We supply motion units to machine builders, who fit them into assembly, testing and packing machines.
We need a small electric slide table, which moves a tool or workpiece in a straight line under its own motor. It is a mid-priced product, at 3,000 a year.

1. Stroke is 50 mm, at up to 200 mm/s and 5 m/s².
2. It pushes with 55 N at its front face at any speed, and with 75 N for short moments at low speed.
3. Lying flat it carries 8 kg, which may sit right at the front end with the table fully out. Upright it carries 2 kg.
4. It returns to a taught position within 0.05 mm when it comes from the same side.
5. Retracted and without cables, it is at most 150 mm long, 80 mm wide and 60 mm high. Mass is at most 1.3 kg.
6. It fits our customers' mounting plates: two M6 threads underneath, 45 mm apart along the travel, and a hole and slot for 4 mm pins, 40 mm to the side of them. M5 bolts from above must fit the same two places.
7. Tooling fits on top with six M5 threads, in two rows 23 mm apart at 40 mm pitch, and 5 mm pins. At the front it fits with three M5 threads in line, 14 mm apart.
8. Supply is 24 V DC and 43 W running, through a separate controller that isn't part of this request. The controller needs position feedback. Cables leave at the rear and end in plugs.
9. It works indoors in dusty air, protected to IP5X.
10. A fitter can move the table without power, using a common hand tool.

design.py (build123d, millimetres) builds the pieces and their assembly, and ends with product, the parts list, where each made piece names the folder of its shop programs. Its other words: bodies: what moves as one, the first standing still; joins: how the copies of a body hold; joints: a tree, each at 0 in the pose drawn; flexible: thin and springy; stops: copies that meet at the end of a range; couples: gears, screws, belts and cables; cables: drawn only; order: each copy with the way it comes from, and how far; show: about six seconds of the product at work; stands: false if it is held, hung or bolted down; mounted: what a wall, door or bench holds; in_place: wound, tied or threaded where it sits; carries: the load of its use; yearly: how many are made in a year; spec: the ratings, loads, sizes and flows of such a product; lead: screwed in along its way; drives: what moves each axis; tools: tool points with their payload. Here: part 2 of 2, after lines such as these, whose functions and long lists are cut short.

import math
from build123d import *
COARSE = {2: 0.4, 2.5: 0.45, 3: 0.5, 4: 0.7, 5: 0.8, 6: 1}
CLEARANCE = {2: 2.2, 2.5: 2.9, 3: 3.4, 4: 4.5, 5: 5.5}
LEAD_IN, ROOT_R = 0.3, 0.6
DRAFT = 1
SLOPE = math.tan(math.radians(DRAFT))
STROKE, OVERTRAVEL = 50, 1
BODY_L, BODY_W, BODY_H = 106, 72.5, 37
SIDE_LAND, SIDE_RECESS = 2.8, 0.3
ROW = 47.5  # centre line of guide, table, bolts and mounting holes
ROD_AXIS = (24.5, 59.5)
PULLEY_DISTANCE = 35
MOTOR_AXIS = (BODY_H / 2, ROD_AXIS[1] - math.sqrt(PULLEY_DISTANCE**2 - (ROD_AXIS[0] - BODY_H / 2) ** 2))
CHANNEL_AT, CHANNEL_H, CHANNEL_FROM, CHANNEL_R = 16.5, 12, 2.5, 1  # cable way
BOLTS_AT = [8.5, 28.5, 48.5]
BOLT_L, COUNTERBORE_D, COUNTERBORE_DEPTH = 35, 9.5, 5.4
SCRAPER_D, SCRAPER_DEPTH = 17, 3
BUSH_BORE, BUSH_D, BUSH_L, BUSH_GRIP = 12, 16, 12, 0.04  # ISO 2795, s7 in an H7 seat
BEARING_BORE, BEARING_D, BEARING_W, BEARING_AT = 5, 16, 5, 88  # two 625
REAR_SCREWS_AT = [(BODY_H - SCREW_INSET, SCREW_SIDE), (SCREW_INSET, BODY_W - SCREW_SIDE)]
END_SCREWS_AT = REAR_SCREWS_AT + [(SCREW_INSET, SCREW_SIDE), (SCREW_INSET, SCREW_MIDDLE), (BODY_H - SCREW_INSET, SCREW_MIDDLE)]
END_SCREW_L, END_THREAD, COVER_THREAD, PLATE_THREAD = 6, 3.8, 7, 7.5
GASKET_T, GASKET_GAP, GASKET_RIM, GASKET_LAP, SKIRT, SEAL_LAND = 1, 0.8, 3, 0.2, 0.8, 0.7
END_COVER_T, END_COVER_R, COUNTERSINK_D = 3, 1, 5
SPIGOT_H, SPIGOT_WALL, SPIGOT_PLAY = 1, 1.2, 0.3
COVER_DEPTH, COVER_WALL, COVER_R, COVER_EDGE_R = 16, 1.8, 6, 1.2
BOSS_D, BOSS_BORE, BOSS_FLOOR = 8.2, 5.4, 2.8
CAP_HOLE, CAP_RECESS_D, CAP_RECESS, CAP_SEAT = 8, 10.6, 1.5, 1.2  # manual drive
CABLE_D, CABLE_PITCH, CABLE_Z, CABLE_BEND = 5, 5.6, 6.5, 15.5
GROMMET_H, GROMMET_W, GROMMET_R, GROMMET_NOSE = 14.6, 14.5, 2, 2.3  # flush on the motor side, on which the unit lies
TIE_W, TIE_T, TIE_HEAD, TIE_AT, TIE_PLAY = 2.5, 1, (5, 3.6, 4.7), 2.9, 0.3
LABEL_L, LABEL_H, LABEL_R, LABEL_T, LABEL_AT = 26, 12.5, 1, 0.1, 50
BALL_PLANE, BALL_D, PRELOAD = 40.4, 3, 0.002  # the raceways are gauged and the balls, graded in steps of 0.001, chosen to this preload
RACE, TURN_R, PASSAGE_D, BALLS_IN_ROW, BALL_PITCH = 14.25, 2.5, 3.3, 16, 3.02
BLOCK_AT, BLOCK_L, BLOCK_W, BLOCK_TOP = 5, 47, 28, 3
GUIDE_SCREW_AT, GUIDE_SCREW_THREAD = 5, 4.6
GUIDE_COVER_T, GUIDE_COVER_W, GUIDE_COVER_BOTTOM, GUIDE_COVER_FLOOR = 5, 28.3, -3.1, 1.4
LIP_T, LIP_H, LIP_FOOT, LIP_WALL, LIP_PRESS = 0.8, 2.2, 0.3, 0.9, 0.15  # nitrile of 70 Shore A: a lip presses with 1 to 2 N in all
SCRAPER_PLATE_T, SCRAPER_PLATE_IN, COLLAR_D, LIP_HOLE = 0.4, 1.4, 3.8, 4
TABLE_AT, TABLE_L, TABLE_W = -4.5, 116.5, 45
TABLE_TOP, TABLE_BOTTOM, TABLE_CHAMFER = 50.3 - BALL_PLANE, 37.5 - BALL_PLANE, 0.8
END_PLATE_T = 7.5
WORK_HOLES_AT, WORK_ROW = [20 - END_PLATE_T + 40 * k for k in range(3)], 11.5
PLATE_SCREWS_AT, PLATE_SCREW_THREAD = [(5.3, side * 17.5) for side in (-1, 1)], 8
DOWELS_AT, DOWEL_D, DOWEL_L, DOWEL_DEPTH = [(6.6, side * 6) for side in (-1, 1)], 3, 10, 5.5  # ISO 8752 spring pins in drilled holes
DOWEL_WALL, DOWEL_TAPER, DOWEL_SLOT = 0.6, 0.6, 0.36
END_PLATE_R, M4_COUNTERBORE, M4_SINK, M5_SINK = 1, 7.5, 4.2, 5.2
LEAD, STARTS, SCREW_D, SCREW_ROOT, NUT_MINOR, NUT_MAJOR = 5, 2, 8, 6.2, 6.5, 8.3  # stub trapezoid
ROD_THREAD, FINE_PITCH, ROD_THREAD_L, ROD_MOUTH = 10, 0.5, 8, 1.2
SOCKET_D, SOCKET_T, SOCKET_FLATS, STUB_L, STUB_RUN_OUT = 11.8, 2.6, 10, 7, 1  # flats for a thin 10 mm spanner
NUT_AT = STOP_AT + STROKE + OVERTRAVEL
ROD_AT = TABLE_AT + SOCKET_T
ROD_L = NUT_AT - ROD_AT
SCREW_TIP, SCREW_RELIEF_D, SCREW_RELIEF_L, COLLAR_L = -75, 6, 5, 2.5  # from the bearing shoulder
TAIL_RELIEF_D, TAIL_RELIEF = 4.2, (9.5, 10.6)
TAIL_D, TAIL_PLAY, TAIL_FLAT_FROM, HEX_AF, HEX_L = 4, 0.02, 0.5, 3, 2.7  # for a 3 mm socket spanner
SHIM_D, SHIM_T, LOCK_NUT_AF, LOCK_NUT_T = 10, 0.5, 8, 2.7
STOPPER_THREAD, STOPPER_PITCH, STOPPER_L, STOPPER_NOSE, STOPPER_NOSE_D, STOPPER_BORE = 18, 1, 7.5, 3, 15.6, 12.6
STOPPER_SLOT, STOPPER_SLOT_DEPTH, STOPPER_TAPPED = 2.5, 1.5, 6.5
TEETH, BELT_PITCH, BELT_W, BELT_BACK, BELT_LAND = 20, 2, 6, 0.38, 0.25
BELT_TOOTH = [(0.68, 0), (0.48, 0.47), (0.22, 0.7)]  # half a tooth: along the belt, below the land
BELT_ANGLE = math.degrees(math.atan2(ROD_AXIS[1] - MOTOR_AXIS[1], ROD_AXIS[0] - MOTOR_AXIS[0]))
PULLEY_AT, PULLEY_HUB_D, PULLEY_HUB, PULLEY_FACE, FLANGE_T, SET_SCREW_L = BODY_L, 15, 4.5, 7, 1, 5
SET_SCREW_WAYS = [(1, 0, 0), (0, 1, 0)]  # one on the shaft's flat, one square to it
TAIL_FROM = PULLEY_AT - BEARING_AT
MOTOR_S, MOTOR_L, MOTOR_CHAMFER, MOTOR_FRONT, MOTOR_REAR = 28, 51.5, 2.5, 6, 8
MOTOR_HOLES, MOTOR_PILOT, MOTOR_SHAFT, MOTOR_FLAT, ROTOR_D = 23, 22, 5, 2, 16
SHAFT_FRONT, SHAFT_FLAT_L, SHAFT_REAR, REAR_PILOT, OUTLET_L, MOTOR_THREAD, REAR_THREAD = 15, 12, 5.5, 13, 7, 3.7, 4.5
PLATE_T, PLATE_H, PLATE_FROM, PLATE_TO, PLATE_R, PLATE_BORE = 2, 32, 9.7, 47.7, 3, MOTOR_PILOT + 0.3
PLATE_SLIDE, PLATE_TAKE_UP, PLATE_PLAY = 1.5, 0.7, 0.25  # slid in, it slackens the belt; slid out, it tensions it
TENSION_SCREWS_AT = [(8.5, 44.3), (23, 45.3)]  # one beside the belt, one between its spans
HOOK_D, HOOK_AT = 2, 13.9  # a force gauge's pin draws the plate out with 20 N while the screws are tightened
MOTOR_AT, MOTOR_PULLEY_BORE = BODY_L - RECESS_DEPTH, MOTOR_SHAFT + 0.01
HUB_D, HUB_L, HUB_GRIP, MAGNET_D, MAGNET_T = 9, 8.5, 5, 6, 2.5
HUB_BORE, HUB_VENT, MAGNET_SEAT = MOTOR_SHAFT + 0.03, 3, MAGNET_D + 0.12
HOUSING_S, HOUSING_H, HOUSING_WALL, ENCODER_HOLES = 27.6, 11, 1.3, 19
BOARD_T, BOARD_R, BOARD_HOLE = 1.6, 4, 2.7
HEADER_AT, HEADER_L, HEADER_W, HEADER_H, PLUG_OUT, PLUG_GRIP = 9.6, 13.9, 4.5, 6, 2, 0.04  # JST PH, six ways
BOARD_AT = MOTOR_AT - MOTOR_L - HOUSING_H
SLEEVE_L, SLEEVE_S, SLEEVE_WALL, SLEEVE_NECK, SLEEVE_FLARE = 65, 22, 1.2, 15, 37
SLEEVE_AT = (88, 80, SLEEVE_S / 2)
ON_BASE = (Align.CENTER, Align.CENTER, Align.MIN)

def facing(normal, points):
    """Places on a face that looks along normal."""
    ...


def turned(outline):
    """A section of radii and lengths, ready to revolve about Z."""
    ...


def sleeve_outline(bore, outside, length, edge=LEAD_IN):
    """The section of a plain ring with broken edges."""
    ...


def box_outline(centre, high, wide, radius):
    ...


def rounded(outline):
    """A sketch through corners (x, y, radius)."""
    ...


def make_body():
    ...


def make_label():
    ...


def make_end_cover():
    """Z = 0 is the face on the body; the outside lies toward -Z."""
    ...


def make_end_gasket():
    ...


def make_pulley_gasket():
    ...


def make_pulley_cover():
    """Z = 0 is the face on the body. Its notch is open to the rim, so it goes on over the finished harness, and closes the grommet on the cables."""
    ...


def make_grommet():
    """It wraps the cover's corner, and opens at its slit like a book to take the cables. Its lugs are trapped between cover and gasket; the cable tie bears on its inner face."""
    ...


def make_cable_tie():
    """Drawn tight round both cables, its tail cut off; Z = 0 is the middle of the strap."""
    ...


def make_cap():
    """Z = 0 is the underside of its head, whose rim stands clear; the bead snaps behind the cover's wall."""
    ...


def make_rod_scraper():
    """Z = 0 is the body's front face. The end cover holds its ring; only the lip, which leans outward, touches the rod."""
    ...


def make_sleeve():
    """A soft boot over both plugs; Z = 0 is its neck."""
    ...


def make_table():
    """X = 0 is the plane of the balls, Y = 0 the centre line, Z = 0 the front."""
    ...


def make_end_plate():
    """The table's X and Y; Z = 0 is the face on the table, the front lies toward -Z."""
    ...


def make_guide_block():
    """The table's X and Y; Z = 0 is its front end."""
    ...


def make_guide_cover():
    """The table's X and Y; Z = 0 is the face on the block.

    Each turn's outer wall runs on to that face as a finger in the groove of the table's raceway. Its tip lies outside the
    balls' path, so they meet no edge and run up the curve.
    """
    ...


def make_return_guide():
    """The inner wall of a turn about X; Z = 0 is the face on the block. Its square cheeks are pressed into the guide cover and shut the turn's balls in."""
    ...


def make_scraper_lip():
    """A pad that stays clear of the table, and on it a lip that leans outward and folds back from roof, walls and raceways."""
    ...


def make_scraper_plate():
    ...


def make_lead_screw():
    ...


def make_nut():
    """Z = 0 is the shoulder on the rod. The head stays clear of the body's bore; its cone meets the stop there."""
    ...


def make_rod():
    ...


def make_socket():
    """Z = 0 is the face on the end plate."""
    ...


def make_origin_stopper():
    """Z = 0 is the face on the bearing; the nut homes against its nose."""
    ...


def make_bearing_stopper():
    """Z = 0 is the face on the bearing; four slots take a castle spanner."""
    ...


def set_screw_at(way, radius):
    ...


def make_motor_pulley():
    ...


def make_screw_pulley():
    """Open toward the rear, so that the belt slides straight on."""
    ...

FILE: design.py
def make_belt():
    """Round the motor pulley at the origin and the screw pulley on +X."""
    r = TEETH * BELT_PITCH / (2 * math.pi)
    half_loop = PULLEY_DISTANCE + math.pi * r

    def on_belt(s, out):
        side, s = (1, s) if s < half_loop else (-1, s - half_loop)
        turn = max(s - PULLEY_DISTANCE, 0) / r
        return (PULLEY_DISTANCE / 2 + side * (min(s, PULLEY_DISTANCE) - PULLEY_DISTANCE / 2 + (r + out) * math.sin(turn)), side * (r + out) * math.cos(turn))

    tooth = [(-u, h) for u, h in BELT_TOOTH] + BELT_TOOTH[::-1]
    with BuildPart() as belt:
        with BuildSketch():
            with Locations((PULLEY_DISTANCE / 2, 0)):
                SlotCenterToCenter(PULLEY_DISTANCE, 2 * (r + BELT_BACK))
            Polygon(*[on_belt((k + 0.5) * BELT_PITCH + u, -BELT_LAND - h) for k in range(round(2 * half_loop / BELT_PITCH)) for u, h in tooth][::-1], align=None, mode=Mode.SUBTRACT)
        extrude(amount=BELT_W / 2, both=True)
    return belt.part


def motor_holes():
    return [(a * MOTOR_HOLES / 2, b * MOTOR_HOLES / 2) for a in (-1, 1) for b in (-1, 1)]


def motor_plate_outline():
    """From the motor's axis, with an open slot for each tension screw."""
    low, high, half = PLATE_FROM - MOTOR_AXIS[1], PLATE_TO - MOTOR_AXIS[1], CLEARANCE[3] / 2
    slots = []
    for x, y in TENSION_SCREWS_AT[::-1]:
        x, end = x - MOTOR_AXIS[0], y - MOTOR_AXIS[1] - PLATE_SLIDE - half
        slots += [(x + half, high, 0), (x + half, end, half - 0.1), (x - half, end, half - 0.1), (x - half, high, 0)]
    return [(-PLATE_H / 2, low, PLATE_R), (PLATE_H / 2, low, PLATE_R), (PLATE_H / 2, high, PLATE_R), *slots, (-PLATE_H / 2, high, PLATE_R)]


def hook_hole():
    """On the line of the belt's pull."""
    return (HOOK_AT * math.cos(math.radians(BELT_ANGLE)), HOOK_AT * math.sin(math.radians(BELT_ANGLE)))


def make_motor_plate():
    with BuildPart() as plate:
        with BuildSketch():
            add(rounded(motor_plate_outline()))
            Circle(PLATE_BORE / 2, mode=Mode.SUBTRACT)
            with Locations(*motor_holes()):
                Circle(CLEARANCE[2.5] / 2, mode=Mode.SUBTRACT)
            with Locations(hook_hole()):
                Circle(HOOK_D / 2, mode=Mode.SUBTRACT)
        extrude(amount=PLATE_T)
    return plate.part


# ---------------------------------------------------------------- motor and encoder

def motor_square(side):
    with BuildSketch() as square:
        Rectangle(side, side)
        chamfer(square.vertices(), MOTOR_CHAMFER)
    return square.sketch


def encoder_holes():
    return [(s * ENCODER_HOLES / 2, 0) for s in (-1, 1)]


def make_motor_caps():
    """Z = 0 is the flange; the lead outlet lies in the body's cable way."""
    lead = (CHANNEL_AT + CABLE_PITCH / 2 - MOTOR_AXIS[0], CABLE_Z - MOTOR_AXIS[1])
    with BuildPart() as caps:
        extrude(motor_square(MOTOR_S), amount=-MOTOR_FRONT)
        Cylinder(MOTOR_PILOT / 2, PLATE_T, align=ON_BASE)
        extrude(Plane.XY.offset(-MOTOR_L) * motor_square(MOTOR_S), amount=MOTOR_REAR)
        with Locations((lead[0], lead[1] + 1.5, -MOTOR_L)):
            Box(CABLE_PITCH, CABLE_PITCH + 3, OUTLET_L, align=ON_BASE)
        Hole(MOTOR_SHAFT / 2 + 0.025)
        with Locations(*motor_holes()):
            Hole(2.5 / 2, MOTOR_THREAD)
        with facing((0, 0, -1), [(0, 0, -MOTOR_L)]):
            Hole(REAR_PILOT / 2, 1.5)
        with facing((0, 0, -1), [(*at, -MOTOR_L) for at in encoder_holes()]):
            Hole(2.5 / 2, REAR_THREAD)
    return caps.part


def make_motor_stator():
    with BuildPart() as stator:
        extrude(Plane.XY.offset(-MOTOR_FRONT) * motor_square(MOTOR_S), amount=MOTOR_FRONT + MOTOR_REAR - MOTOR_L)
        Hole(ROTOR_D / 2 + 0.15)
    return stator.part


def make_motor_rotor():
    with BuildPart() as rotor:
        with Locations((0, 0, -MOTOR_L - SHAFT_REAR)):
            Cylinder(MOTOR_SHAFT / 2, SHAFT_REAR + MOTOR_L + SHAFT_FRONT, align=ON_BASE)
        chamfer(rotor.edges().filter_by(GeomType.CIRCLE), LEAD_IN)
        with Locations((0, 0, MOTOR_REAR - MOTOR_L + 0.05)):
            Cylinder(ROTOR_D / 2, MOTOR_L - MOTOR_FRONT - MOTOR_REAR - 0.1, align=ON_BASE)
        with Locations((MOTOR_FLAT, 0, SHAFT_FRONT - SHAFT_FLAT_L)):
            Box(MOTOR_SHAFT, MOTOR_SHAFT, SHAFT_FRONT, align=(Align.MIN, Align.CENTER, Align.MIN), mode=Mode.SUBTRACT)
    return rotor.part


def make_magnet_hub():
    """Z = 0 is the magnet's end; the other end is bonded to the motor's rear shaft with retaining compound."""
    with BuildPart() as hub:
        Cylinder(HUB_D / 2, HUB_L, align=ON_BASE)
        chamfer(hub.edges().filter_by(GeomType.CIRCLE), LEAD_IN)
        Hole(HUB_VENT / 2)
        Hole(MAGNET_SEAT / 2, MAGNET_T)
        with Locations((0, 0, HUB_L)):
            CounterSinkHole(HUB_BORE / 2, MOTOR_SHAFT / 2 + LEAD_IN, HUB_GRIP, 90)
    return hub.part


def make_encoder_housing():
    """A cup that holds the board off the motor: Z = 0 is its rim under the board, its floor and spigot lie on the motor."""
    deep, boss = HOUSING_H - HOUSING_WALL, CLEARANCE[2.5] / 2 + HOUSING_WALL
    with BuildPart() as room:
        extrude(motor_square(HOUSING_S - 2 * HOUSING_WALL), amount=deep, taper=DRAFT)
        for x, _ in encoder_holes():
            with BuildSketch():
                SlotCenterPoint((1.25 * x, 0), (1.5 * x, 0), 2 * boss)
            extrude(amount=deep, taper=-DRAFT, mode=Mode.SUBTRACT)
        fillet(room.edges().group_by(Axis.Z)[-1], ROOT_R)
    with BuildPart() as housing:
        extrude(motor_square(HOUSING_S), amount=HOUSING_H, taper=DRAFT)
        add(room.part, mode=Mode.SUBTRACT)
        with Locations((0, 0, HOUSING_H)):
            Cylinder(REAR_PILOT / 2 - 0.1, SPIGOT_H, align=ON_BASE)
        chamfer(housing.edges().group_by(Axis.Z)[-1], LEAD_IN)
        Hole(HUB_D / 2 + 0.6)
        with Locations(*encoder_holes()):
            Cone(CLEARANCE[2.5] / 2, CLEARANCE[2.5] / 2 - HOUSING_H * SLOPE * 0.6, HOUSING_H, align=ON_BASE, mode=Mode.SUBTRACT)
    return housing.part


def board_outline():
    return box_outline((0, 0), HOUSING_S, HOUSING_S, BOARD_R)


def make_encoder_board():
    """The bare board; the sensor sits in the middle of its top, under the magnet."""
    with BuildPart() as board:
        with BuildSketch():
            add(rounded(board_outline()))
            with Locations(*encoder_holes()):
                Circle(BOARD_HOLE / 2, mode=Mode.SUBTRACT)
        extrude(amount=BOARD_T)
    return board.part


def make_encoder_socket():
    """Z = 0 is the board's underside."""
    with BuildPart() as socket:
        with Locations((0, 0, -HEADER_H)):
            Box(HEADER_L, HEADER_W, HEADER_H, align=ON_BASE)
            Box(HEADER_L - 1, HEADER_W - 1.2, HEADER_H - 1.5, align=ON_BASE, mode=Mode.SUBTRACT)
        with Locations((0, HEADER_W / 2, -HEADER_H)):  # keyway
            Box(8, 2, HEADER_H - 2.5, align=ON_BASE, mode=Mode.SUBTRACT)
    return socket.part


def make_board_plug():
    with BuildPart() as plug:
        with Locations((0, 0, -HEADER_H)):
            Box(HEADER_L - 1 + PLUG_GRIP, HEADER_W - 1.2, HEADER_H - 1.5, align=ON_BASE)
        with Locations((0, 0, -HEADER_H - PLUG_OUT)):
            Box(HEADER_L, HEADER_W, PLUG_OUT, align=ON_BASE)
        with Locations((0, HEADER_W / 2 - 0.5, -HEADER_H)):  # key
            Box(7.8, 1, HEADER_H - 2.7, align=ON_BASE)
    return plug.part


def cable_plug(pitch, length):
    """A latched housing of two by three keyed contacts; Z = 0 is where the leads go in."""
    with BuildPart() as plug:
        Box(2 * pitch + 1, 3 * pitch + 1.2, length / 2, align=ON_BASE)
        with BuildSketch(Plane.XY.offset(length / 2)):
            with GridLocations(pitch, pitch, 2, 3):
                RectangleRounded(pitch - 0.6, pitch - 0.6, 0.4)
                Rectangle(pitch / 2.5, pitch / 2.5, mode=Mode.SUBTRACT)
        extrude(amount=length / 2)
        with Locations((0, 1.5 * pitch + 1.2, length / 4)):
            Box(pitch, 1.2, length / 2, align=ON_BASE)
    return plug.part


def make_motor_plug():
    return cable_plug(4.2, 19.6)


def make_encoder_plug():
    return cable_plug(3, 14)


# ---------------------------------------------------------------- standard parts

def ring(bore, outside, length, edge=LEAD_IN):
    with BuildPart() as part:
        revolve(turned(sleeve_outline(bore, outside, length, edge)), Axis.Z)
    return part.part


def make_bushing():
    return ring(BUSH_BORE, BUSH_D + BUSH_GRIP, BUSH_L)


def make_bearing_inner():
    return ring(BEARING_BORE, 8.5, BEARING_W, 0.2)


def make_bearing_outer():
    with BuildPart() as outer:
        add(ring(8.6, BEARING_D, BEARING_W, 0.2))
        with Locations((0, 0, 0), (0, 0, BEARING_W)):  # the shields lie below the faces
            Hole(12.6 / 2, 0.3)
    return outer.part


def make_shim_ring():
    return ring(BEARING_BORE, SHIM_D, SHIM_T, 0.05)


def make_lock_nut():
    with BuildPart() as nut:
        with BuildSketch():
            RegularPolygon(LOCK_NUT_AF / 2, 6, major_radius=False)
        extrude(amount=LOCK_NUT_T)
        add(ring(BEARING_BORE, LOCK_NUT_AF + 1.3, LOCK_NUT_T, 0.5), mode=Mode.INTERSECT)
    return nut.part


def make_dowel():
    with BuildPart() as pin:
        Cylinder(DOWEL_D / 2, DOWEL_L, align=ON_BASE)
        chamfer(pin.edges().filter_by(GeomType.CIRCLE), DOWEL_TAPER, DOWEL_WALL / 2)
        Hole(DOWEL_D / 2 - DOWEL_WALL)
        Box(DOWEL_D, DOWEL_SLOT, DOWEL_L, align=(Align.MIN, Align.CENTER, Align.MIN), mode=Mode.SUBTRACT)
    return pin.part


def make_magnet():
    with BuildPart() as magnet:
        Cylinder(MAGNET_D / 2, MAGNET_T, align=ON_BASE)
        chamfer(magnet.edges().filter_by(GeomType.CIRCLE), 0.2)
    return magnet.part


def make_ball():
    with BuildPart() as ball:
        Sphere(BALL_D / 2)
    return ball.part


def screw(d, length, head, key=None):
    """A screw under a head of that section, with a hexagon socket for that key or else a cross recess."""
    top, tip = head[-1][1], 0.12 * d
    with BuildPart() as part:
        revolve(turned([(0, -length), (d / 2 - tip, -length), (d / 2, tip - length), *head, (0, top)]), Axis.Z)
        with BuildSketch(Plane.XY.offset(top)):
            if key:
                RegularPolygon(key / 2, 6, major_radius=False)
            else:
                Rectangle(d, d / 5)
                Rectangle(d / 5, d)
        extrude(amount=-0.45 * d, mode=Mode.SUBTRACT)
    return part.part


def cap_screw(d, length):
    r, key = {4: (3.5, 3), 5: (4.25, 4)}[d]
    return screw(d, length, [(d / 2, 0), (r, 0), (r, 0.9 * d), (r - 0.08 * d, d)], key)


def pan_screw(d, length):
    high = {2: 1.6, 2.5: 2.1}[d]
    return screw(d, length, [(d / 2, 0), (d, 0), (d, 0.45 * high), (0.85 * d, 0.8 * high), (0.6 * d, high)])


def make_tension_screw():
    return screw(3, 8, [(1.5, 0), (3.45, 0), (3.45, 0.7), (2.6, 0.7), (2.1, 1.3), (1.3, 1.65)], 2)


def make_end_cover_screw():
    return screw(2.5, END_SCREW_L, [(1.25, -1.25), (2.35, -0.15), (2.35, 0)])


def make_set_screw():
    return screw(3, SET_SCREW_L, [(1.5, 0)], 1.5)


# ---------------------------------------------------------------- places

def along(x, at=(0, 0), turn=0):
    """A piece's Z to the rear, its origin at x and at (y, z)."""
    return Location(Plane((x, *at), x_dir=(0, 1, 0), z_dir=(1, 0, 0))) * Rot(0, 0, turn)


def against(x, at=(0, 0)):
    """A piece's Z to the front."""
    return Location(Plane((x, *at), x_dir=(0, 1, 0), z_dir=(-1, 0, 0)))


def on_guide(at):
    return (BALL_PLANE + at[0], ROW + at[1])


def on_motor(at):
    return (MOTOR_AXIS[0] + at[0], MOTOR_AXIS[1] + at[1])


def ball_places():
    """In the order of loading: the rear turns, the four rows from the rear, the front turns."""
    axes = [ROW + s * (RACE - TURN_R) for s in (-1, 1)]
    apart = math.asin(BALL_PITCH / 2 / TURN_R)
    turn = lambda x, way: [(x + way * TURN_R * math.cos(apart), z + s * TURN_R * math.sin(apart)) for s in (-1, 1) for z in axes]
    last = BLOCK_AT + (BLOCK_L + (BALLS_IN_ROW - 1) * BALL_PITCH) / 2
    rows = [(last - k * BALL_PITCH, z + s * TURN_R) for k in range(BALLS_IN_ROW) for z in axes for s in (-1, 1)]
    return [Pos(x, BALL_PLANE, z) for x, z in turn(BLOCK_AT + BLOCK_L, 1) + rows + turn(BLOCK_AT, -1)]


GUIDE_AXIS = (BALL_PLANE, ROW)
GUIDE_ENDS = [against(BLOCK_AT, GUIDE_AXIS), along(BLOCK_AT + BLOCK_L, GUIDE_AXIS)]
SCREW_TURN = BELT_ANGLE + 180 / TEETH
NUT_TURN = SCREW_TURN + 360 * (NUT_AT - BEARING_AT - SCREW_TIP - LEAD / STARTS / 2) / LEAD
PULLEYS = [along(PULLEY_AT, MOTOR_AXIS, BELT_ANGLE), along(PULLEY_AT, ROD_AXIS, SCREW_TURN)]
SET_SCREW_TIPS = [(MOTOR_FLAT, MOTOR_SHAFT / 2), (HEX_AF / 2, (TAIL_D - TAIL_PLAY) / 2)]
BOARD = along(BOARD_AT - BOARD_T, MOTOR_AXIS)
SLEEVE = against(SLEEVE_AT[0], SLEEVE_AT[1:])
PLUGS_IN = SLEEVE_FLARE + 5

if __name__ == "__main__":
    ball, set_screw, dowel = make_ball(), make_set_screw(), make_dowel()
    return_guide, guide_cover, scraper_lip, scraper_plate = make_return_guide(), make_guide_cover(), make_scraper_lip(), make_scraper_plate()
    inner, outer, tension_screw, end_cover_screw = make_bearing_inner(), make_bearing_outer(), make_tension_screw(), make_end_cover_screw()
    guide_bolt, plate_screw, guide_screw = cap_screw(5, BOLT_L), cap_screw(4, 10), pan_screw(2, 10)
    motor_screw, encoder_screw, cover_screw = pan_screw(2.5, 5), pan_screw(2.5, 16), pan_screw(2.5, 8)
    assembly = Compound(children=[
        along(0) * make_body(),  # Body-1
        Pos(LABEL_AT, BODY_H / 2, BODY_W - SIDE_RECESS) * make_label(),  # Label-1
        along(-GASKET_T) * make_end_gasket(),  # End gasket-1
        along(0) * make_end_cover(),  # End cover-1
        *[against(-END_COVER_T, at) * end_cover_screw for at in END_SCREWS_AT],  # End cover screw
        along(BODY_L) * make_pulley_gasket(),  # Pulley gasket-1
        along(BODY_L) * make_pulley_cover(),  # Pulley cover-1
        *[along(BODY_L + BOSS_FLOOR, at) * cover_screw for at in REAR_SCREWS_AT],  # Pulley cover screw
        along(BODY_L) * make_grommet(),  # Grommet-1
        along(BODY_L + TIE_AT, (CHANNEL_AT, CABLE_Z)) * make_cable_tie(),  # Cable tie-1
        along(BODY_L + COVER_DEPTH - CAP_RECESS, ROD_AXIS) * make_cap(),  # Cap-1
        along(BLOCK_AT, GUIDE_AXIS) * make_guide_block(),  # Guide block-1
        *[Location(Plane((x, COUNTERBORE_DEPTH, ROW), z_dir=(0, -1, 0))) * guide_bolt for x in BOLTS_AT],  # Guide bolt
        *[place * ball for place in ball_places()],  # Ball
        *[end * Pos(0, s * (RACE - TURN_R)) * return_guide for end in GUIDE_ENDS for s in (-1, 1)],  # Return guide
        *[end * guide_cover for end in GUIDE_ENDS],  # Guide cover
        *[end * Pos(0, 0, GUIDE_COVER_T) * scraper_lip for end in GUIDE_ENDS],  # Scraper lip
        *[end * Pos(0, 0, GUIDE_COVER_T + LIP_T) * scraper_plate for end in GUIDE_ENDS],  # Scraper plate
        *[end * Pos(0, s * GUIDE_SCREW_AT, GUIDE_COVER_T + LIP_T + SCRAPER_PLATE_T) * guide_screw for end in GUIDE_ENDS for s in (-1, 1)],  # Guide screw
        along(TABLE_AT, GUIDE_AXIS) * make_table(),  # Table-1
        along(TABLE_AT, GUIDE_AXIS) * make_end_plate(),  # End plate-1
        *[along(TABLE_AT - DOWEL_L / 2, on_guide(at)) * dowel for at in DOWELS_AT],  # Dowel
        *[against(TABLE_AT - END_PLATE_T + M4_SINK, on_guide(at)) * plate_screw for at in PLATE_SCREWS_AT],  # End plate screw
        against(TABLE_AT - END_PLATE_T + M5_SINK, ROD_AXIS) * cap_screw(5, 10),  # Rod screw-1
        along(TABLE_AT, ROD_AXIS) * make_socket(),  # Socket-1
        along(ROD_AT, ROD_AXIS) * make_rod(),  # Rod-1
        along(NUT_AT, ROD_AXIS, NUT_TURN) * make_nut(),  # Nut-1
        along(0, ROD_AXIS) * make_rod_scraper(),  # Rod scraper-1
        along(SCRAPER_DEPTH, ROD_AXIS) * make_bushing(),  # Bushing-1
        along(BEARING_AT, ROD_AXIS, SCREW_TURN) * make_lead_screw(),  # Lead screw-1
        along(BEARING_AT, ROD_AXIS) * make_origin_stopper(),  # Origin stopper-1
        *[along(BEARING_AT + k * BEARING_W, ROD_AXIS) * inner for k in (0, 1)],  # Bearing inner ring
        *[along(BEARING_AT + k * BEARING_W, ROD_AXIS) * outer for k in (0, 1)],  # Bearing outer ring
        along(BEARING_AT + 2 * BEARING_W, ROD_AXIS) * make_shim_ring(),  # Shim ring-1
        along(BEARING_AT + 2 * BEARING_W + SHIM_T, ROD_AXIS) * make_lock_nut(),  # Lock nut-1
        along(BEARING_AT + 2 * BEARING_W, ROD_AXIS) * make_bearing_stopper(),  # Bearing stopper-1
        PULLEYS[0] * make_motor_pulley(),  # Motor pulley-1
        PULLEYS[1] * make_screw_pulley(),  # Screw pulley-1
        *[place * Location(Plane(set_screw_at(way, tip + SET_SCREW_L), z_dir=way)) * set_screw for place, tips in zip(PULLEYS, SET_SCREW_TIPS) for way, tip in zip(SET_SCREW_WAYS, tips)],  # Set screw
        along(PULLEY_AT + PULLEY_HUB + PULLEY_FACE / 2, MOTOR_AXIS, BELT_ANGLE) * make_belt(),  # Belt-1
        along(MOTOR_AT, MOTOR_AXIS) * make_motor_plate(),  # Motor plate-1
        *[along(MOTOR_AT + PLATE_T, at) * tension_screw for at in TENSION_SCREWS_AT],  # Tension screw
        *[along(MOTOR_AT + PLATE_T, on_motor(at)) * motor_screw for at in motor_holes()],  # Motor screw
        along(MOTOR_AT, MOTOR_AXIS) * make_motor_caps(),  # Motor caps-1
        along(MOTOR_AT, MOTOR_AXIS) * make_motor_stator(),  # Motor stator-1
        along(MOTOR_AT, MOTOR_AXIS, BELT_ANGLE) * make_motor_rotor(),  # Motor rotor-1
        along(MOTOR_AT - MOTOR_L - SHAFT_REAR + HUB_GRIP - HUB_L, MOTOR_AXIS) * make_magnet_hub(),  # Magnet hub-1
        along(MOTOR_AT - MOTOR_L - SHAFT_REAR + HUB_GRIP - HUB_L, MOTOR_AXIS) * make_magnet(),  # Magnet-1
        along(BOARD_AT, MOTOR_AXIS) * make_encoder_housing(),  # Encoder housing-1
        BOARD * make_encoder_board(),  # Encoder board-1
        BOARD * Pos(0, HEADER_AT) * make_encoder_socket(),  # Encoder socket-1
        BOARD * Pos(0, HEADER_AT) * make_board_plug(),  # Board plug-1
        *[against(BOARD_AT - BOARD_T, on_motor(at)) * encoder_screw for at in encoder_holes()],  # Encoder screw
        SLEEVE * make_sleeve(),  # Sleeve-1
        SLEEVE * Pos(4, 0, PLUGS_IN) * make_motor_plug(),  # Motor plug-1
        SLEEVE * Pos(-5, 0, PLUGS_IN) * make_encoder_plug(),  # Encoder plug-1
    ])


def made(folder, material, finish, **more):
    return {"folder": folder, "material": material, "finish": finish, **more}


def thread(d, start, end, pitch=None, male=False):
    return {"male": male, "d": d, "pitch": pitch or COARSE[d], "from": list(start), "to": list(end)}


def bought_pulley(bore, more, grams):
    return {"bought": f"timing pulley GT2, {TEETH} teeth, 6 mm belt, bore {bore}, short hub, {more}", "material": "aluminium", "finish": "aluminium", "grams": grams,
            "threads": [thread(3, set_screw_at(way, PULLEY_HUB_D / 2), set_screw_at(way, bore / 2)) for way in SET_SCREW_WAYS]}


def copies(name, first, last=None):
    return [f"{name}-{k}" for k in range(first, (last or first) + 1)]


def put(names, way, travel):
    return {"put": names if isinstance(names, list) else [names], "from": way, "travel": travel}


def lead_way(y, loop):
    """A cable from inside the body, through the grommet and round the loop to the sleeve."""
    return [["frame", [BODY_L - 10, y, CABLE_Z], [1, 0, 0]], ["frame", [BODY_L + COVER_DEPTH + GROMMET_NOSE, y, CABLE_Z], [1, 0, 0]],
            *[["frame", list(at), list(way)] for at, way in loop]]


FRONT, REAR, BELOW, ABOVE = [-1, 0, 0], [1, 0, 0], [0, -1, 0], [0, 1, 0]
ENCODER_LEAD, MOTOR_LEAD = CHANNEL_AT - CABLE_PITCH / 2, CHANNEL_AT + CABLE_PITCH / 2
PLUG_BACK = BOARD_AT - BOARD_T - HEADER_H - PLUG_OUT
MOTOR = "stepper motor NEMA 11, 28 x 51.5, high-torque, two shafts of 5, 24 V 1.5 A, 0.19 N m"
OFF_WHITE, PALE, SATIN = "#e2e5db plastic", "#d3d4c0 plastic", "aluminium"
radial = lambda turn: [0, math.cos(math.radians(turn)), math.sin(math.radians(turn))]

product = {
    "name": "Electric slide table, size 16, 50 mm stroke",
    "yearly": 3000,
    "pieces": {
        "Body": made("body", "aluminium 6063-T6", SATIN, threads=[thread(STOPPER_THREAD, (*ROD_AXIS, BODY_L), (*ROD_AXIS, BODY_L - STOPPER_TAPPED), STOPPER_PITCH)]),
        "Label": made("label", "PET", "#d9dcde plastic", flexible=True),
        "End gasket": made("end_gasket", "rubber NBR", "black rubber"),
        "End cover": made("end_cover", "PBT-GF30", OFF_WHITE),
        "Pulley gasket": made("pulley_gasket", "rubber NBR", "black rubber"),
        "Pulley cover": made("pulley_cover", "PBT-GF30", OFF_WHITE),
        "Grommet": made("grommet", "TPE", PALE),
        "Cap": made("cap", "silicone", OFF_WHITE),
        "Sleeve": made("sleeve", "TPE", PALE),
        "Guide block": made("guide_block", "stainless steel 420", "ground steel"),
        "Return guide": made("return_guide", "acetal (POM)", "white plastic"),
        "Guide cover": made("guide_cover", "acetal (POM)", "black plastic"),
        "Scraper lip": made("scraper_lip", "rubber NBR", "black rubber"),
        "Scraper plate": made("scraper_plate", "stainless steel 304", "stainless steel"),
        "Table": made("table", "stainless steel 420", "nickel"),
        "End plate": made("end_plate", "aluminium 6061-T6", SATIN),
        "Socket": made("socket", "free-cutting steel 11SMnPb30", "nickel", threads=[thread(ROD_THREAD, (0, 0, SOCKET_T + STUB_L), (0, 0, SOCKET_T + STUB_RUN_OUT), FINE_PITCH, True)]),
        "Rod": made("rod", "stainless steel 304", "ground steel",
                    threads=[thread(ROD_THREAD, (0, 0, z + way * ROD_MOUTH), (0, 0, z + way * ROD_THREAD_L), FINE_PITCH) for z, way in ((0, 1), (ROD_L, -1))]),
        "Nut": made("nut", "phosphor bronze", "bronze", threads=[thread(ROD_THREAD, (0, 0, -STUB_L), (0, 0, -STUB_RUN_OUT), FINE_PITCH, True)]),
        "Rod scraper": made("rod_scraper", "rubber NBR", "black rubber"),
        "Lead screw": made("lead_screw", "stainless steel 420", "chrome", threads=[thread(BEARING_BORE, (0, 0, TAIL_FROM), (0, 0, TAIL_RELIEF[1]), FINE_PITCH, True)]),
        "Origin stopper": made("origin_stopper", "free-cutting steel 11SMnPb30", "nickel"),
        "Bearing stopper": made("bearing_stopper", "free-cutting steel 11SMnPb30", "nickel", threads=[thread(STOPPER_THREAD, (0, 0, STOPPER_NOSE), (0, 0, STOPPER_L), STOPPER_PITCH, True)]),
        "Motor plate": made("motor_plate", "steel DC01", "zinc steel"),
        "Magnet hub": made("magnet_hub", "aluminium 6061-T6", SATIN),
        "Encoder housing": made("encoder_housing", "PBT-GF30", "black plastic"),
        "Encoder board": made("encoder_board", "FR4", "green plastic"),
        "Motor caps": {"bought": MOTOR, "material": "die-cast aluminium", "finish": "aluminium", "grams": 30,
                       "threads": [thread(2.5, (*at, 0), (*at, -MOTOR_THREAD)) for at in motor_holes()] + [thread(2.5, (*at, -MOTOR_L), (*at, REAR_THREAD - MOTOR_L)) for at in encoder_holes()]},
        "Motor stator": {"bought": MOTOR, "material": "laminated steel", "finish": "black paint", "grams": 115},
        "Motor rotor": {"bought": MOTOR, "material": "steel", "finish": "ground steel", "grams": 55},
        "Motor pulley": bought_pulley(MOTOR_SHAFT, "flanged", 3.8),
        "Screw pulley": bought_pulley(TAIL_D, "no outer flange", 3.5),
        "Belt": {"bought": "timing belt GT2, 2 mm, 6 wide, endless, 110 long, 55 teeth", "material": "rubber", "finish": "black rubber", "grams": 0.8, "flexible": True},
        "Bushing": {"bought": "sintered bronze bush 12 x 16 x 12", "material": "sintered bronze SINT-A50, oil-soaked", "finish": "bronze", "grams": 7},
        "Shim ring": {"bought": "shim ring 5 x 10 x 0.5, steel, DIN 988", "material": "steel", "finish": "steel", "grams": 0.2},
        "Bearing inner ring": {"bought": "BEARING 625"},
        "Bearing outer ring": {"bought": "BEARING 625"},
        "Ball": {"bought": "BALL 3"},  # grade 5, all of the one gauge that gives the preload
        "Magnet": {"bought": "MAGNET 6x2.5"},  # the kind that is magnetised across its diameter
        "Dowel": {"bought": "slotted spring pin ISO 8752 3 x 10, heavy duty, 6.32 kN", "material": "spring steel", "finish": "oiled spring steel", "grams": 0.326, "flexible": True},
        "Cable tie": {"bought": "cable tie 2.5 x 100, nylon, 80 N", "material": "pa66", "finish": "natural white nylon", "grams": 0.3, "flexible": True},
        "Lock nut": {"bought": "ISO4035 M5x0.5"},  # sold as DIN 439 with this fine pitch
        "Guide bolt": {"bought": "ISO4762 M5x35", "finish": "zinc steel"},
        "Rod screw": {"bought": "ISO4762 M5x10", "finish": "zinc steel"},
        "End plate screw": {"bought": "ISO4762 M4x10", "finish": "zinc steel"},
        "Guide screw": {"bought": "ISO7045 M2x10"},
        "Motor screw": {"bought": "ISO7045 M2.5x5"},
        "Encoder screw": {"bought": "ISO7045 M2.5x16"},
        "Pulley cover screw": {"bought": "ISO7045 M2.5x8"},
        "Tension screw": {"bought": "flanged button head socket screw M3 x 8, ISO 7380-2", "material": "steel", "finish": "zinc steel", "grams": 0.7,
                          "threads": [thread(3, (0, 0, 0), (0, 0, -8), male=True)]},
        "Set screw": {"bought": "ISO4026 M3x5"},
        "End cover screw": {"bought": "countersunk cross-recess screw M2.5 x 6, ISO 7046", "material": "steel", "finish": "zinc steel", "grams": 0.3,
                            "threads": [thread(2.5, (0, 0, -1.25), (0, 0, -END_SCREW_L), male=True)]},
        "Encoder socket": {"bought": "JST PH header, 6 ways, 2 A", "material": "PA6", "finish": "white plastic", "grams": 0.4},
        "Board plug": {"bought": "JST PH crimp plug, 6 ways, 2 A", "material": "PA6", "finish": "white plastic", "grams": 0.4},
        "Motor plug": {"bought": "Mini-Fit crimp plug, 6 ways, 9 A", "material": "PA6", "finish": "white plastic", "grams": 3},
        "Encoder plug": {"bought": "Micro-Fit crimp plug, 6 ways, 5 A", "material": "PA6", "finish": "black plastic", "grams": 1.5},
    },
    # The balls circulate at half the table's speed and the belt runs; both are counted with the frame
    "bodies": {
        "frame": ["Body-1"],
        "table": ["Table-1", "End plate-1", *copies("Dowel", 1, 2), *copies("End plate screw", 1, 2), "Rod screw-1", "Socket-1", "Rod-1", "Nut-1"],
        "screw": ["Lead screw-1", *copies("Bearing inner ring", 1, 2), "Shim ring-1", "Lock nut-1", "Screw pulley-1", *copies("Set screw", 3, 4)],
        "rotor": ["Motor rotor-1", "Motor pulley-1", *copies("Set screw", 1, 2), "Magnet hub-1", "Magnet-1"],
    },
    # Thread locker secures the rod's two threads, the lock nut, the bearing stopper, the set screws and the screws in metal; only the threads are listed
    "joins": [
        ["Bushing-1", "Body-1", "press"], ["Label-1", "Body-1", "glue"], ["Cap-1", "Pulley cover-1", "snap"],
        *[[dowel, piece, "press"] for dowel in copies("Dowel", 1, 2) for piece in ("Table-1", "End plate-1")],
        *[[f"Return guide-{k}", f"Guide cover-{(k + 1) // 2}", "press"] for k in (1, 2, 3, 4)],
        *[[f"Scraper lip-{k}", f"Scraper plate-{k}", "glue"] for k in (1, 2)],
        ["Magnet hub-1", "Motor rotor-1", "glue"], ["Magnet-1", "Magnet hub-1", "glue"],
        ["Encoder socket-1", "Encoder board-1", "solder"], ["Board plug-1", "Encoder socket-1", "press"],  # the plug holds by its detents and contacts
    ],

    "joints": [
        {"name": "slide", "type": "slide", "on": "frame", "moves": "table", "at": [BLOCK_AT + BLOCK_L / 2, *GUIDE_AXIS], "axis": FRONT, "range": [-OVERTRAVEL, STROKE + OVERTRAVEL]},
        {"name": "screw", "type": "hinge", "on": "frame", "moves": "screw", "at": [BEARING_AT + BEARING_W, *ROD_AXIS], "axis": REAR},
        {"name": "motor", "type": "hinge", "on": "frame", "moves": "rotor", "at": [MOTOR_AT, *MOTOR_AXIS], "axis": REAR},
    ],
    "stops": [{"joint": "slide", "at": -OVERTRAVEL, "between": ["Nut-1", "Origin stopper-1"]}, {"joint": "slide", "at": STROKE + OVERTRAVEL, "between": ["Nut-1", "Body-1"]}],
    # The motor turns the screw and the screw moves the table; the chain is listed from the table back
    "couples": [
        {"follows": "screw", "drive": "slide", "ratio": 360 / LEAD, "between": ["Lead screw-1", "Nut-1"], "starts": STARTS},
        {"follows": "motor", "drive": "screw", "between": ["Motor pulley-1", "Screw pulley-1"], "belt": "Belt-1"},
    ],
    # The motor holds 0.19 N m, and turns with 0.135 at low speed and about 0.10 at 2400 rpm (200 mm/s). Belt 1:1, lead 5 at 50%: 1.59 N mm for each newton.
    # With 3 N of seal drag, the rated push of 55 N asks 0.092 N m and the peak 0.124; 8 kg lying at 5 m/s2 asks 0.086 with the turning parts, 2 kg upright 0.075.
    # The screw doesn't lock itself: without power an upright load creeps down.
    "drives": [{"joint": "slide", "by": ["Motor stator-1", "Motor rotor-1"], "rated": 55, "peak": 75, "speed": 200, "brake": False}],
    "tools": [{"on": "Table-1", "at": [TABLE_AT + WORK_HOLES_AT[1], BALL_PLANE + TABLE_TOP, ROW], "payload_kg": 8}],
    # Supply: the controller, a box of its own, takes 24 V DC (2.5 A at the peak); its stop input and safety relay cut the motor rail.
    # Motor rail: 24 V chopped to 1.5 A a phase, from the controller's two bridges through the motor plug and the four-core motor cable.
    # Encoder rail: 5 V, 0.1 A, from the controller through the encoder plug, the six-core encoder cable and the board plug; A and B return on it as RS-422 pairs.
    # There is no brake, limit switch or fan, and no cable moves with the table.
    "cables": [
        {"d": CABLE_D, "finish": PALE, "through": [
            ["frame", [MOTOR_AT - MOTOR_L + OUTLET_L, MOTOR_LEAD, CABLE_Z], REAR],
            *lead_way(MOTOR_LEAD, [((144, 19.5, 23), (0, 0.1, 1)), ((139, 26, 41), (-0.4, 0.7, 0.6)), ((133, 52, 46), (-0.15, 0.9, -0.4)), ((122, 77, 23), (-0.6, 0.45, -0.65))]),
            ["frame", [SLEEVE_AT[0] + 2, SLEEVE_AT[1] + CABLE_PITCH / 2, SLEEVE_AT[2]], FRONT],
            ["frame", [SLEEVE_AT[0] - PLUGS_IN, SLEEVE_AT[1] + 4, SLEEVE_AT[2]], FRONT]]},
        {"d": CABLE_D, "finish": PALE, "through": [
            ["frame", [PLUG_BACK, MOTOR_AXIS[0], MOTOR_AXIS[1] + HEADER_AT], FRONT],
            ["frame", [PLUG_BACK - 9, 18, 36], FRONT], ["frame", [PLUG_BACK - 9 - CABLE_BEND, 16, 21], [0, -0.15, -1]],
            ["frame", [PLUG_BACK - 9, ENCODER_LEAD, 5.7], REAR], ["frame", [MOTOR_AT - MOTOR_L - 5, ENCODER_LEAD, CABLE_Z], REAR],
            *lead_way(ENCODER_LEAD, [((138.4, 10.8, 19.5), (0.2, 0, 1)), ((134, 18, 44), (-0.45, 0.65, 0.6)), ((127.5, 50, 48), (-0.15, 0.9, -0.4)), ((119, 72, 24), (-0.55, 0.45, -0.7))]),
            ["frame", [SLEEVE_AT[0] + 2, SLEEVE_AT[1] - CABLE_PITCH / 2, SLEEVE_AT[2]], FRONT],
            ["frame", [SLEEVE_AT[0] - PLUGS_IN, SLEEVE_AT[1] - 5, SLEEVE_AT[2]], FRONT]]},
    ],
    "order": [
        # Each guide cover lies on its back, takes four greased balls, and is shut with its return guides
        {"group": "rear turns", "steps": [
            {"put": ["Guide cover-2"]}, put(copies("Ball", 1, 2), FRONT, 10), put(copies("Ball", 3, 4), FRONT, 10), put(copies("Return guide", 3, 4), FRONT, 10)]},
        {"group": "front turns", "steps": [
            {"put": ["Guide cover-1"]}, put(copies("Ball", 69, 70), REAR, 10), put(copies("Ball", 71, 72), REAR, 10), put(copies("Return guide", 1, 2), REAR, 10)]},
        # Block and table stand on end in a jig, where the raceways are gauged; the four rows are then closed tubes, which a ball feeder fills from above
        {"group": "guide", "steps": [
            {"put": ["Guide block-1"]},
            put("@rear turns", REAR, 10), put("Scraper lip-2", REAR, 10), put("Scraper plate-2", REAR, 10), put(copies("Guide screw", 3, 4), REAR, 15),
            put("Table-1", FRONT, TABLE_L),
            *[put(copies("Ball", 5 + 4 * k, 8 + 4 * k), FRONT, 62 - BALL_D * k) for k in range(BALLS_IN_ROW)],
            put("@front turns", FRONT, 15), put("Scraper lip-1", FRONT, 10), put("Scraper plate-1", FRONT, 10), put(copies("Guide screw", 1, 2), FRONT, 15),
            put(copies("Dowel", 1, 2), FRONT, 10)]},
        {"group": "screw unit", "steps": [
            {"put": ["Lead screw-1"]},
            *[put([f"Bearing inner ring-{k}", f"Bearing outer ring-{k}"], REAR, 35) for k in (1, 2)],
            put("Shim ring-1", REAR, 25), put("Lock nut-1", REAR, 25), put("Origin stopper-1", FRONT, 80),
            {**put("Nut-1", FRONT, 70), "lead": LEAD, "at": [NUT_AT, *ROD_AXIS]}, put("Rod-1", FRONT, 60), put("Socket-1", FRONT, 10)]},
        {"group": "board", "steps": [{"put": ["Encoder board-1"]}, put("Encoder socket-1", FRONT, 10)]},
        {"group": "motor unit", "steps": [
            {"put": ["Motor caps-1", "Motor stator-1", "Motor rotor-1"]},
            put("Magnet hub-1", FRONT, 10), put("Magnet-1", FRONT, 10), put("Encoder housing-1", FRONT, 15), put("@board", FRONT, 10),
            put(copies("Encoder screw", 1, 2), FRONT, 20), put("Board plug-1", FRONT, 10),
            put("Motor plate-1", REAR, 15), put(copies("Motor screw", 1, 4), REAR, 15), put("Motor pulley-1", REAR, 15),
            put("Set screw-1", radial(BELT_ANGLE), 10), put("Set screw-2", radial(BELT_ANGLE + 90), 10),
            {"put": ["Belt-1"], "path": [[PULLEY_DISTANCE / -2 * c for c in radial(BELT_ANGLE)], [15, 0, 0]]}]},
        {"put": ["Body-1"]},
        put("Bushing-1", FRONT, 20), put("@screw unit", REAR, 115), put("Bearing stopper-1", REAR, 25),
        put("Screw pulley-1", REAR, 20), put("Set screw-3", radial(SCREW_TURN), 10), put("Set screw-4", radial(SCREW_TURN + 90), 10),
        # The motor unit comes with its harness finished and tested, plugs and sleeve on; its belt slides straight over the screw pulley
        put("@motor unit", REAR, 90), put(copies("Tension screw", 1, 2), REAR, 20),
        put("Sleeve-1", [0, 0, 1], 30), put(["Motor plug-1", "Encoder plug-1"], FRONT, 30),
        put("Rod scraper-1", FRONT, 12), put("End gasket-1", FRONT, 10), put("End cover-1", FRONT, 10), put(copies("End cover screw", 1, len(END_SCREWS_AT)), FRONT, 12),
        put("Pulley gasket-1", REAR, 20), {"put": ["Cable tie-1"], "in_place": "tied"}, put("Grommet-1", REAR, 20),
        put("Pulley cover-1", REAR, 25), put(copies("Pulley cover screw", 1, 2), REAR, 25), put("Cap-1", REAR, 8),
        put("@guide", ABOVE, 20), put(copies("Guide bolt", 1, 3), BELOW, 45),
        put("End plate-1", FRONT, 12), put(copies("End plate screw", 1, 2), FRONT, 18), put("Rod screw-1", FRONT, 18),
        put("Label-1", [0, 0, 1], 10),
    ],
    "show": [{"move": {"slide": -OVERTRAVEL}, "seconds": 0.4}, {"move": {"slide": STROKE}, "seconds": 1.6}, {"move": {"slide": 20}, "seconds": 1},
             {"move": {"slide": 40}, "seconds": 1.4, "steady": True}, {"move": {"slide": 0}, "seconds": 1.6}],
    "carries": [{"on": ["Table-1"], "newtons": 80, "way": BELOW}],
    "stands": False,
    "mounted": ["Body-1"],
    "spec": {"grams": 1150, "volts": 24, "watts": 43, "ip": 50, "mates": [["Body-1", "M6"], ["Table-1", "M5"], ["End plate-1", "M5"]],
             "loads": [{"on": "End plate-1", "newtons": 55, "way": REAR}]},
}
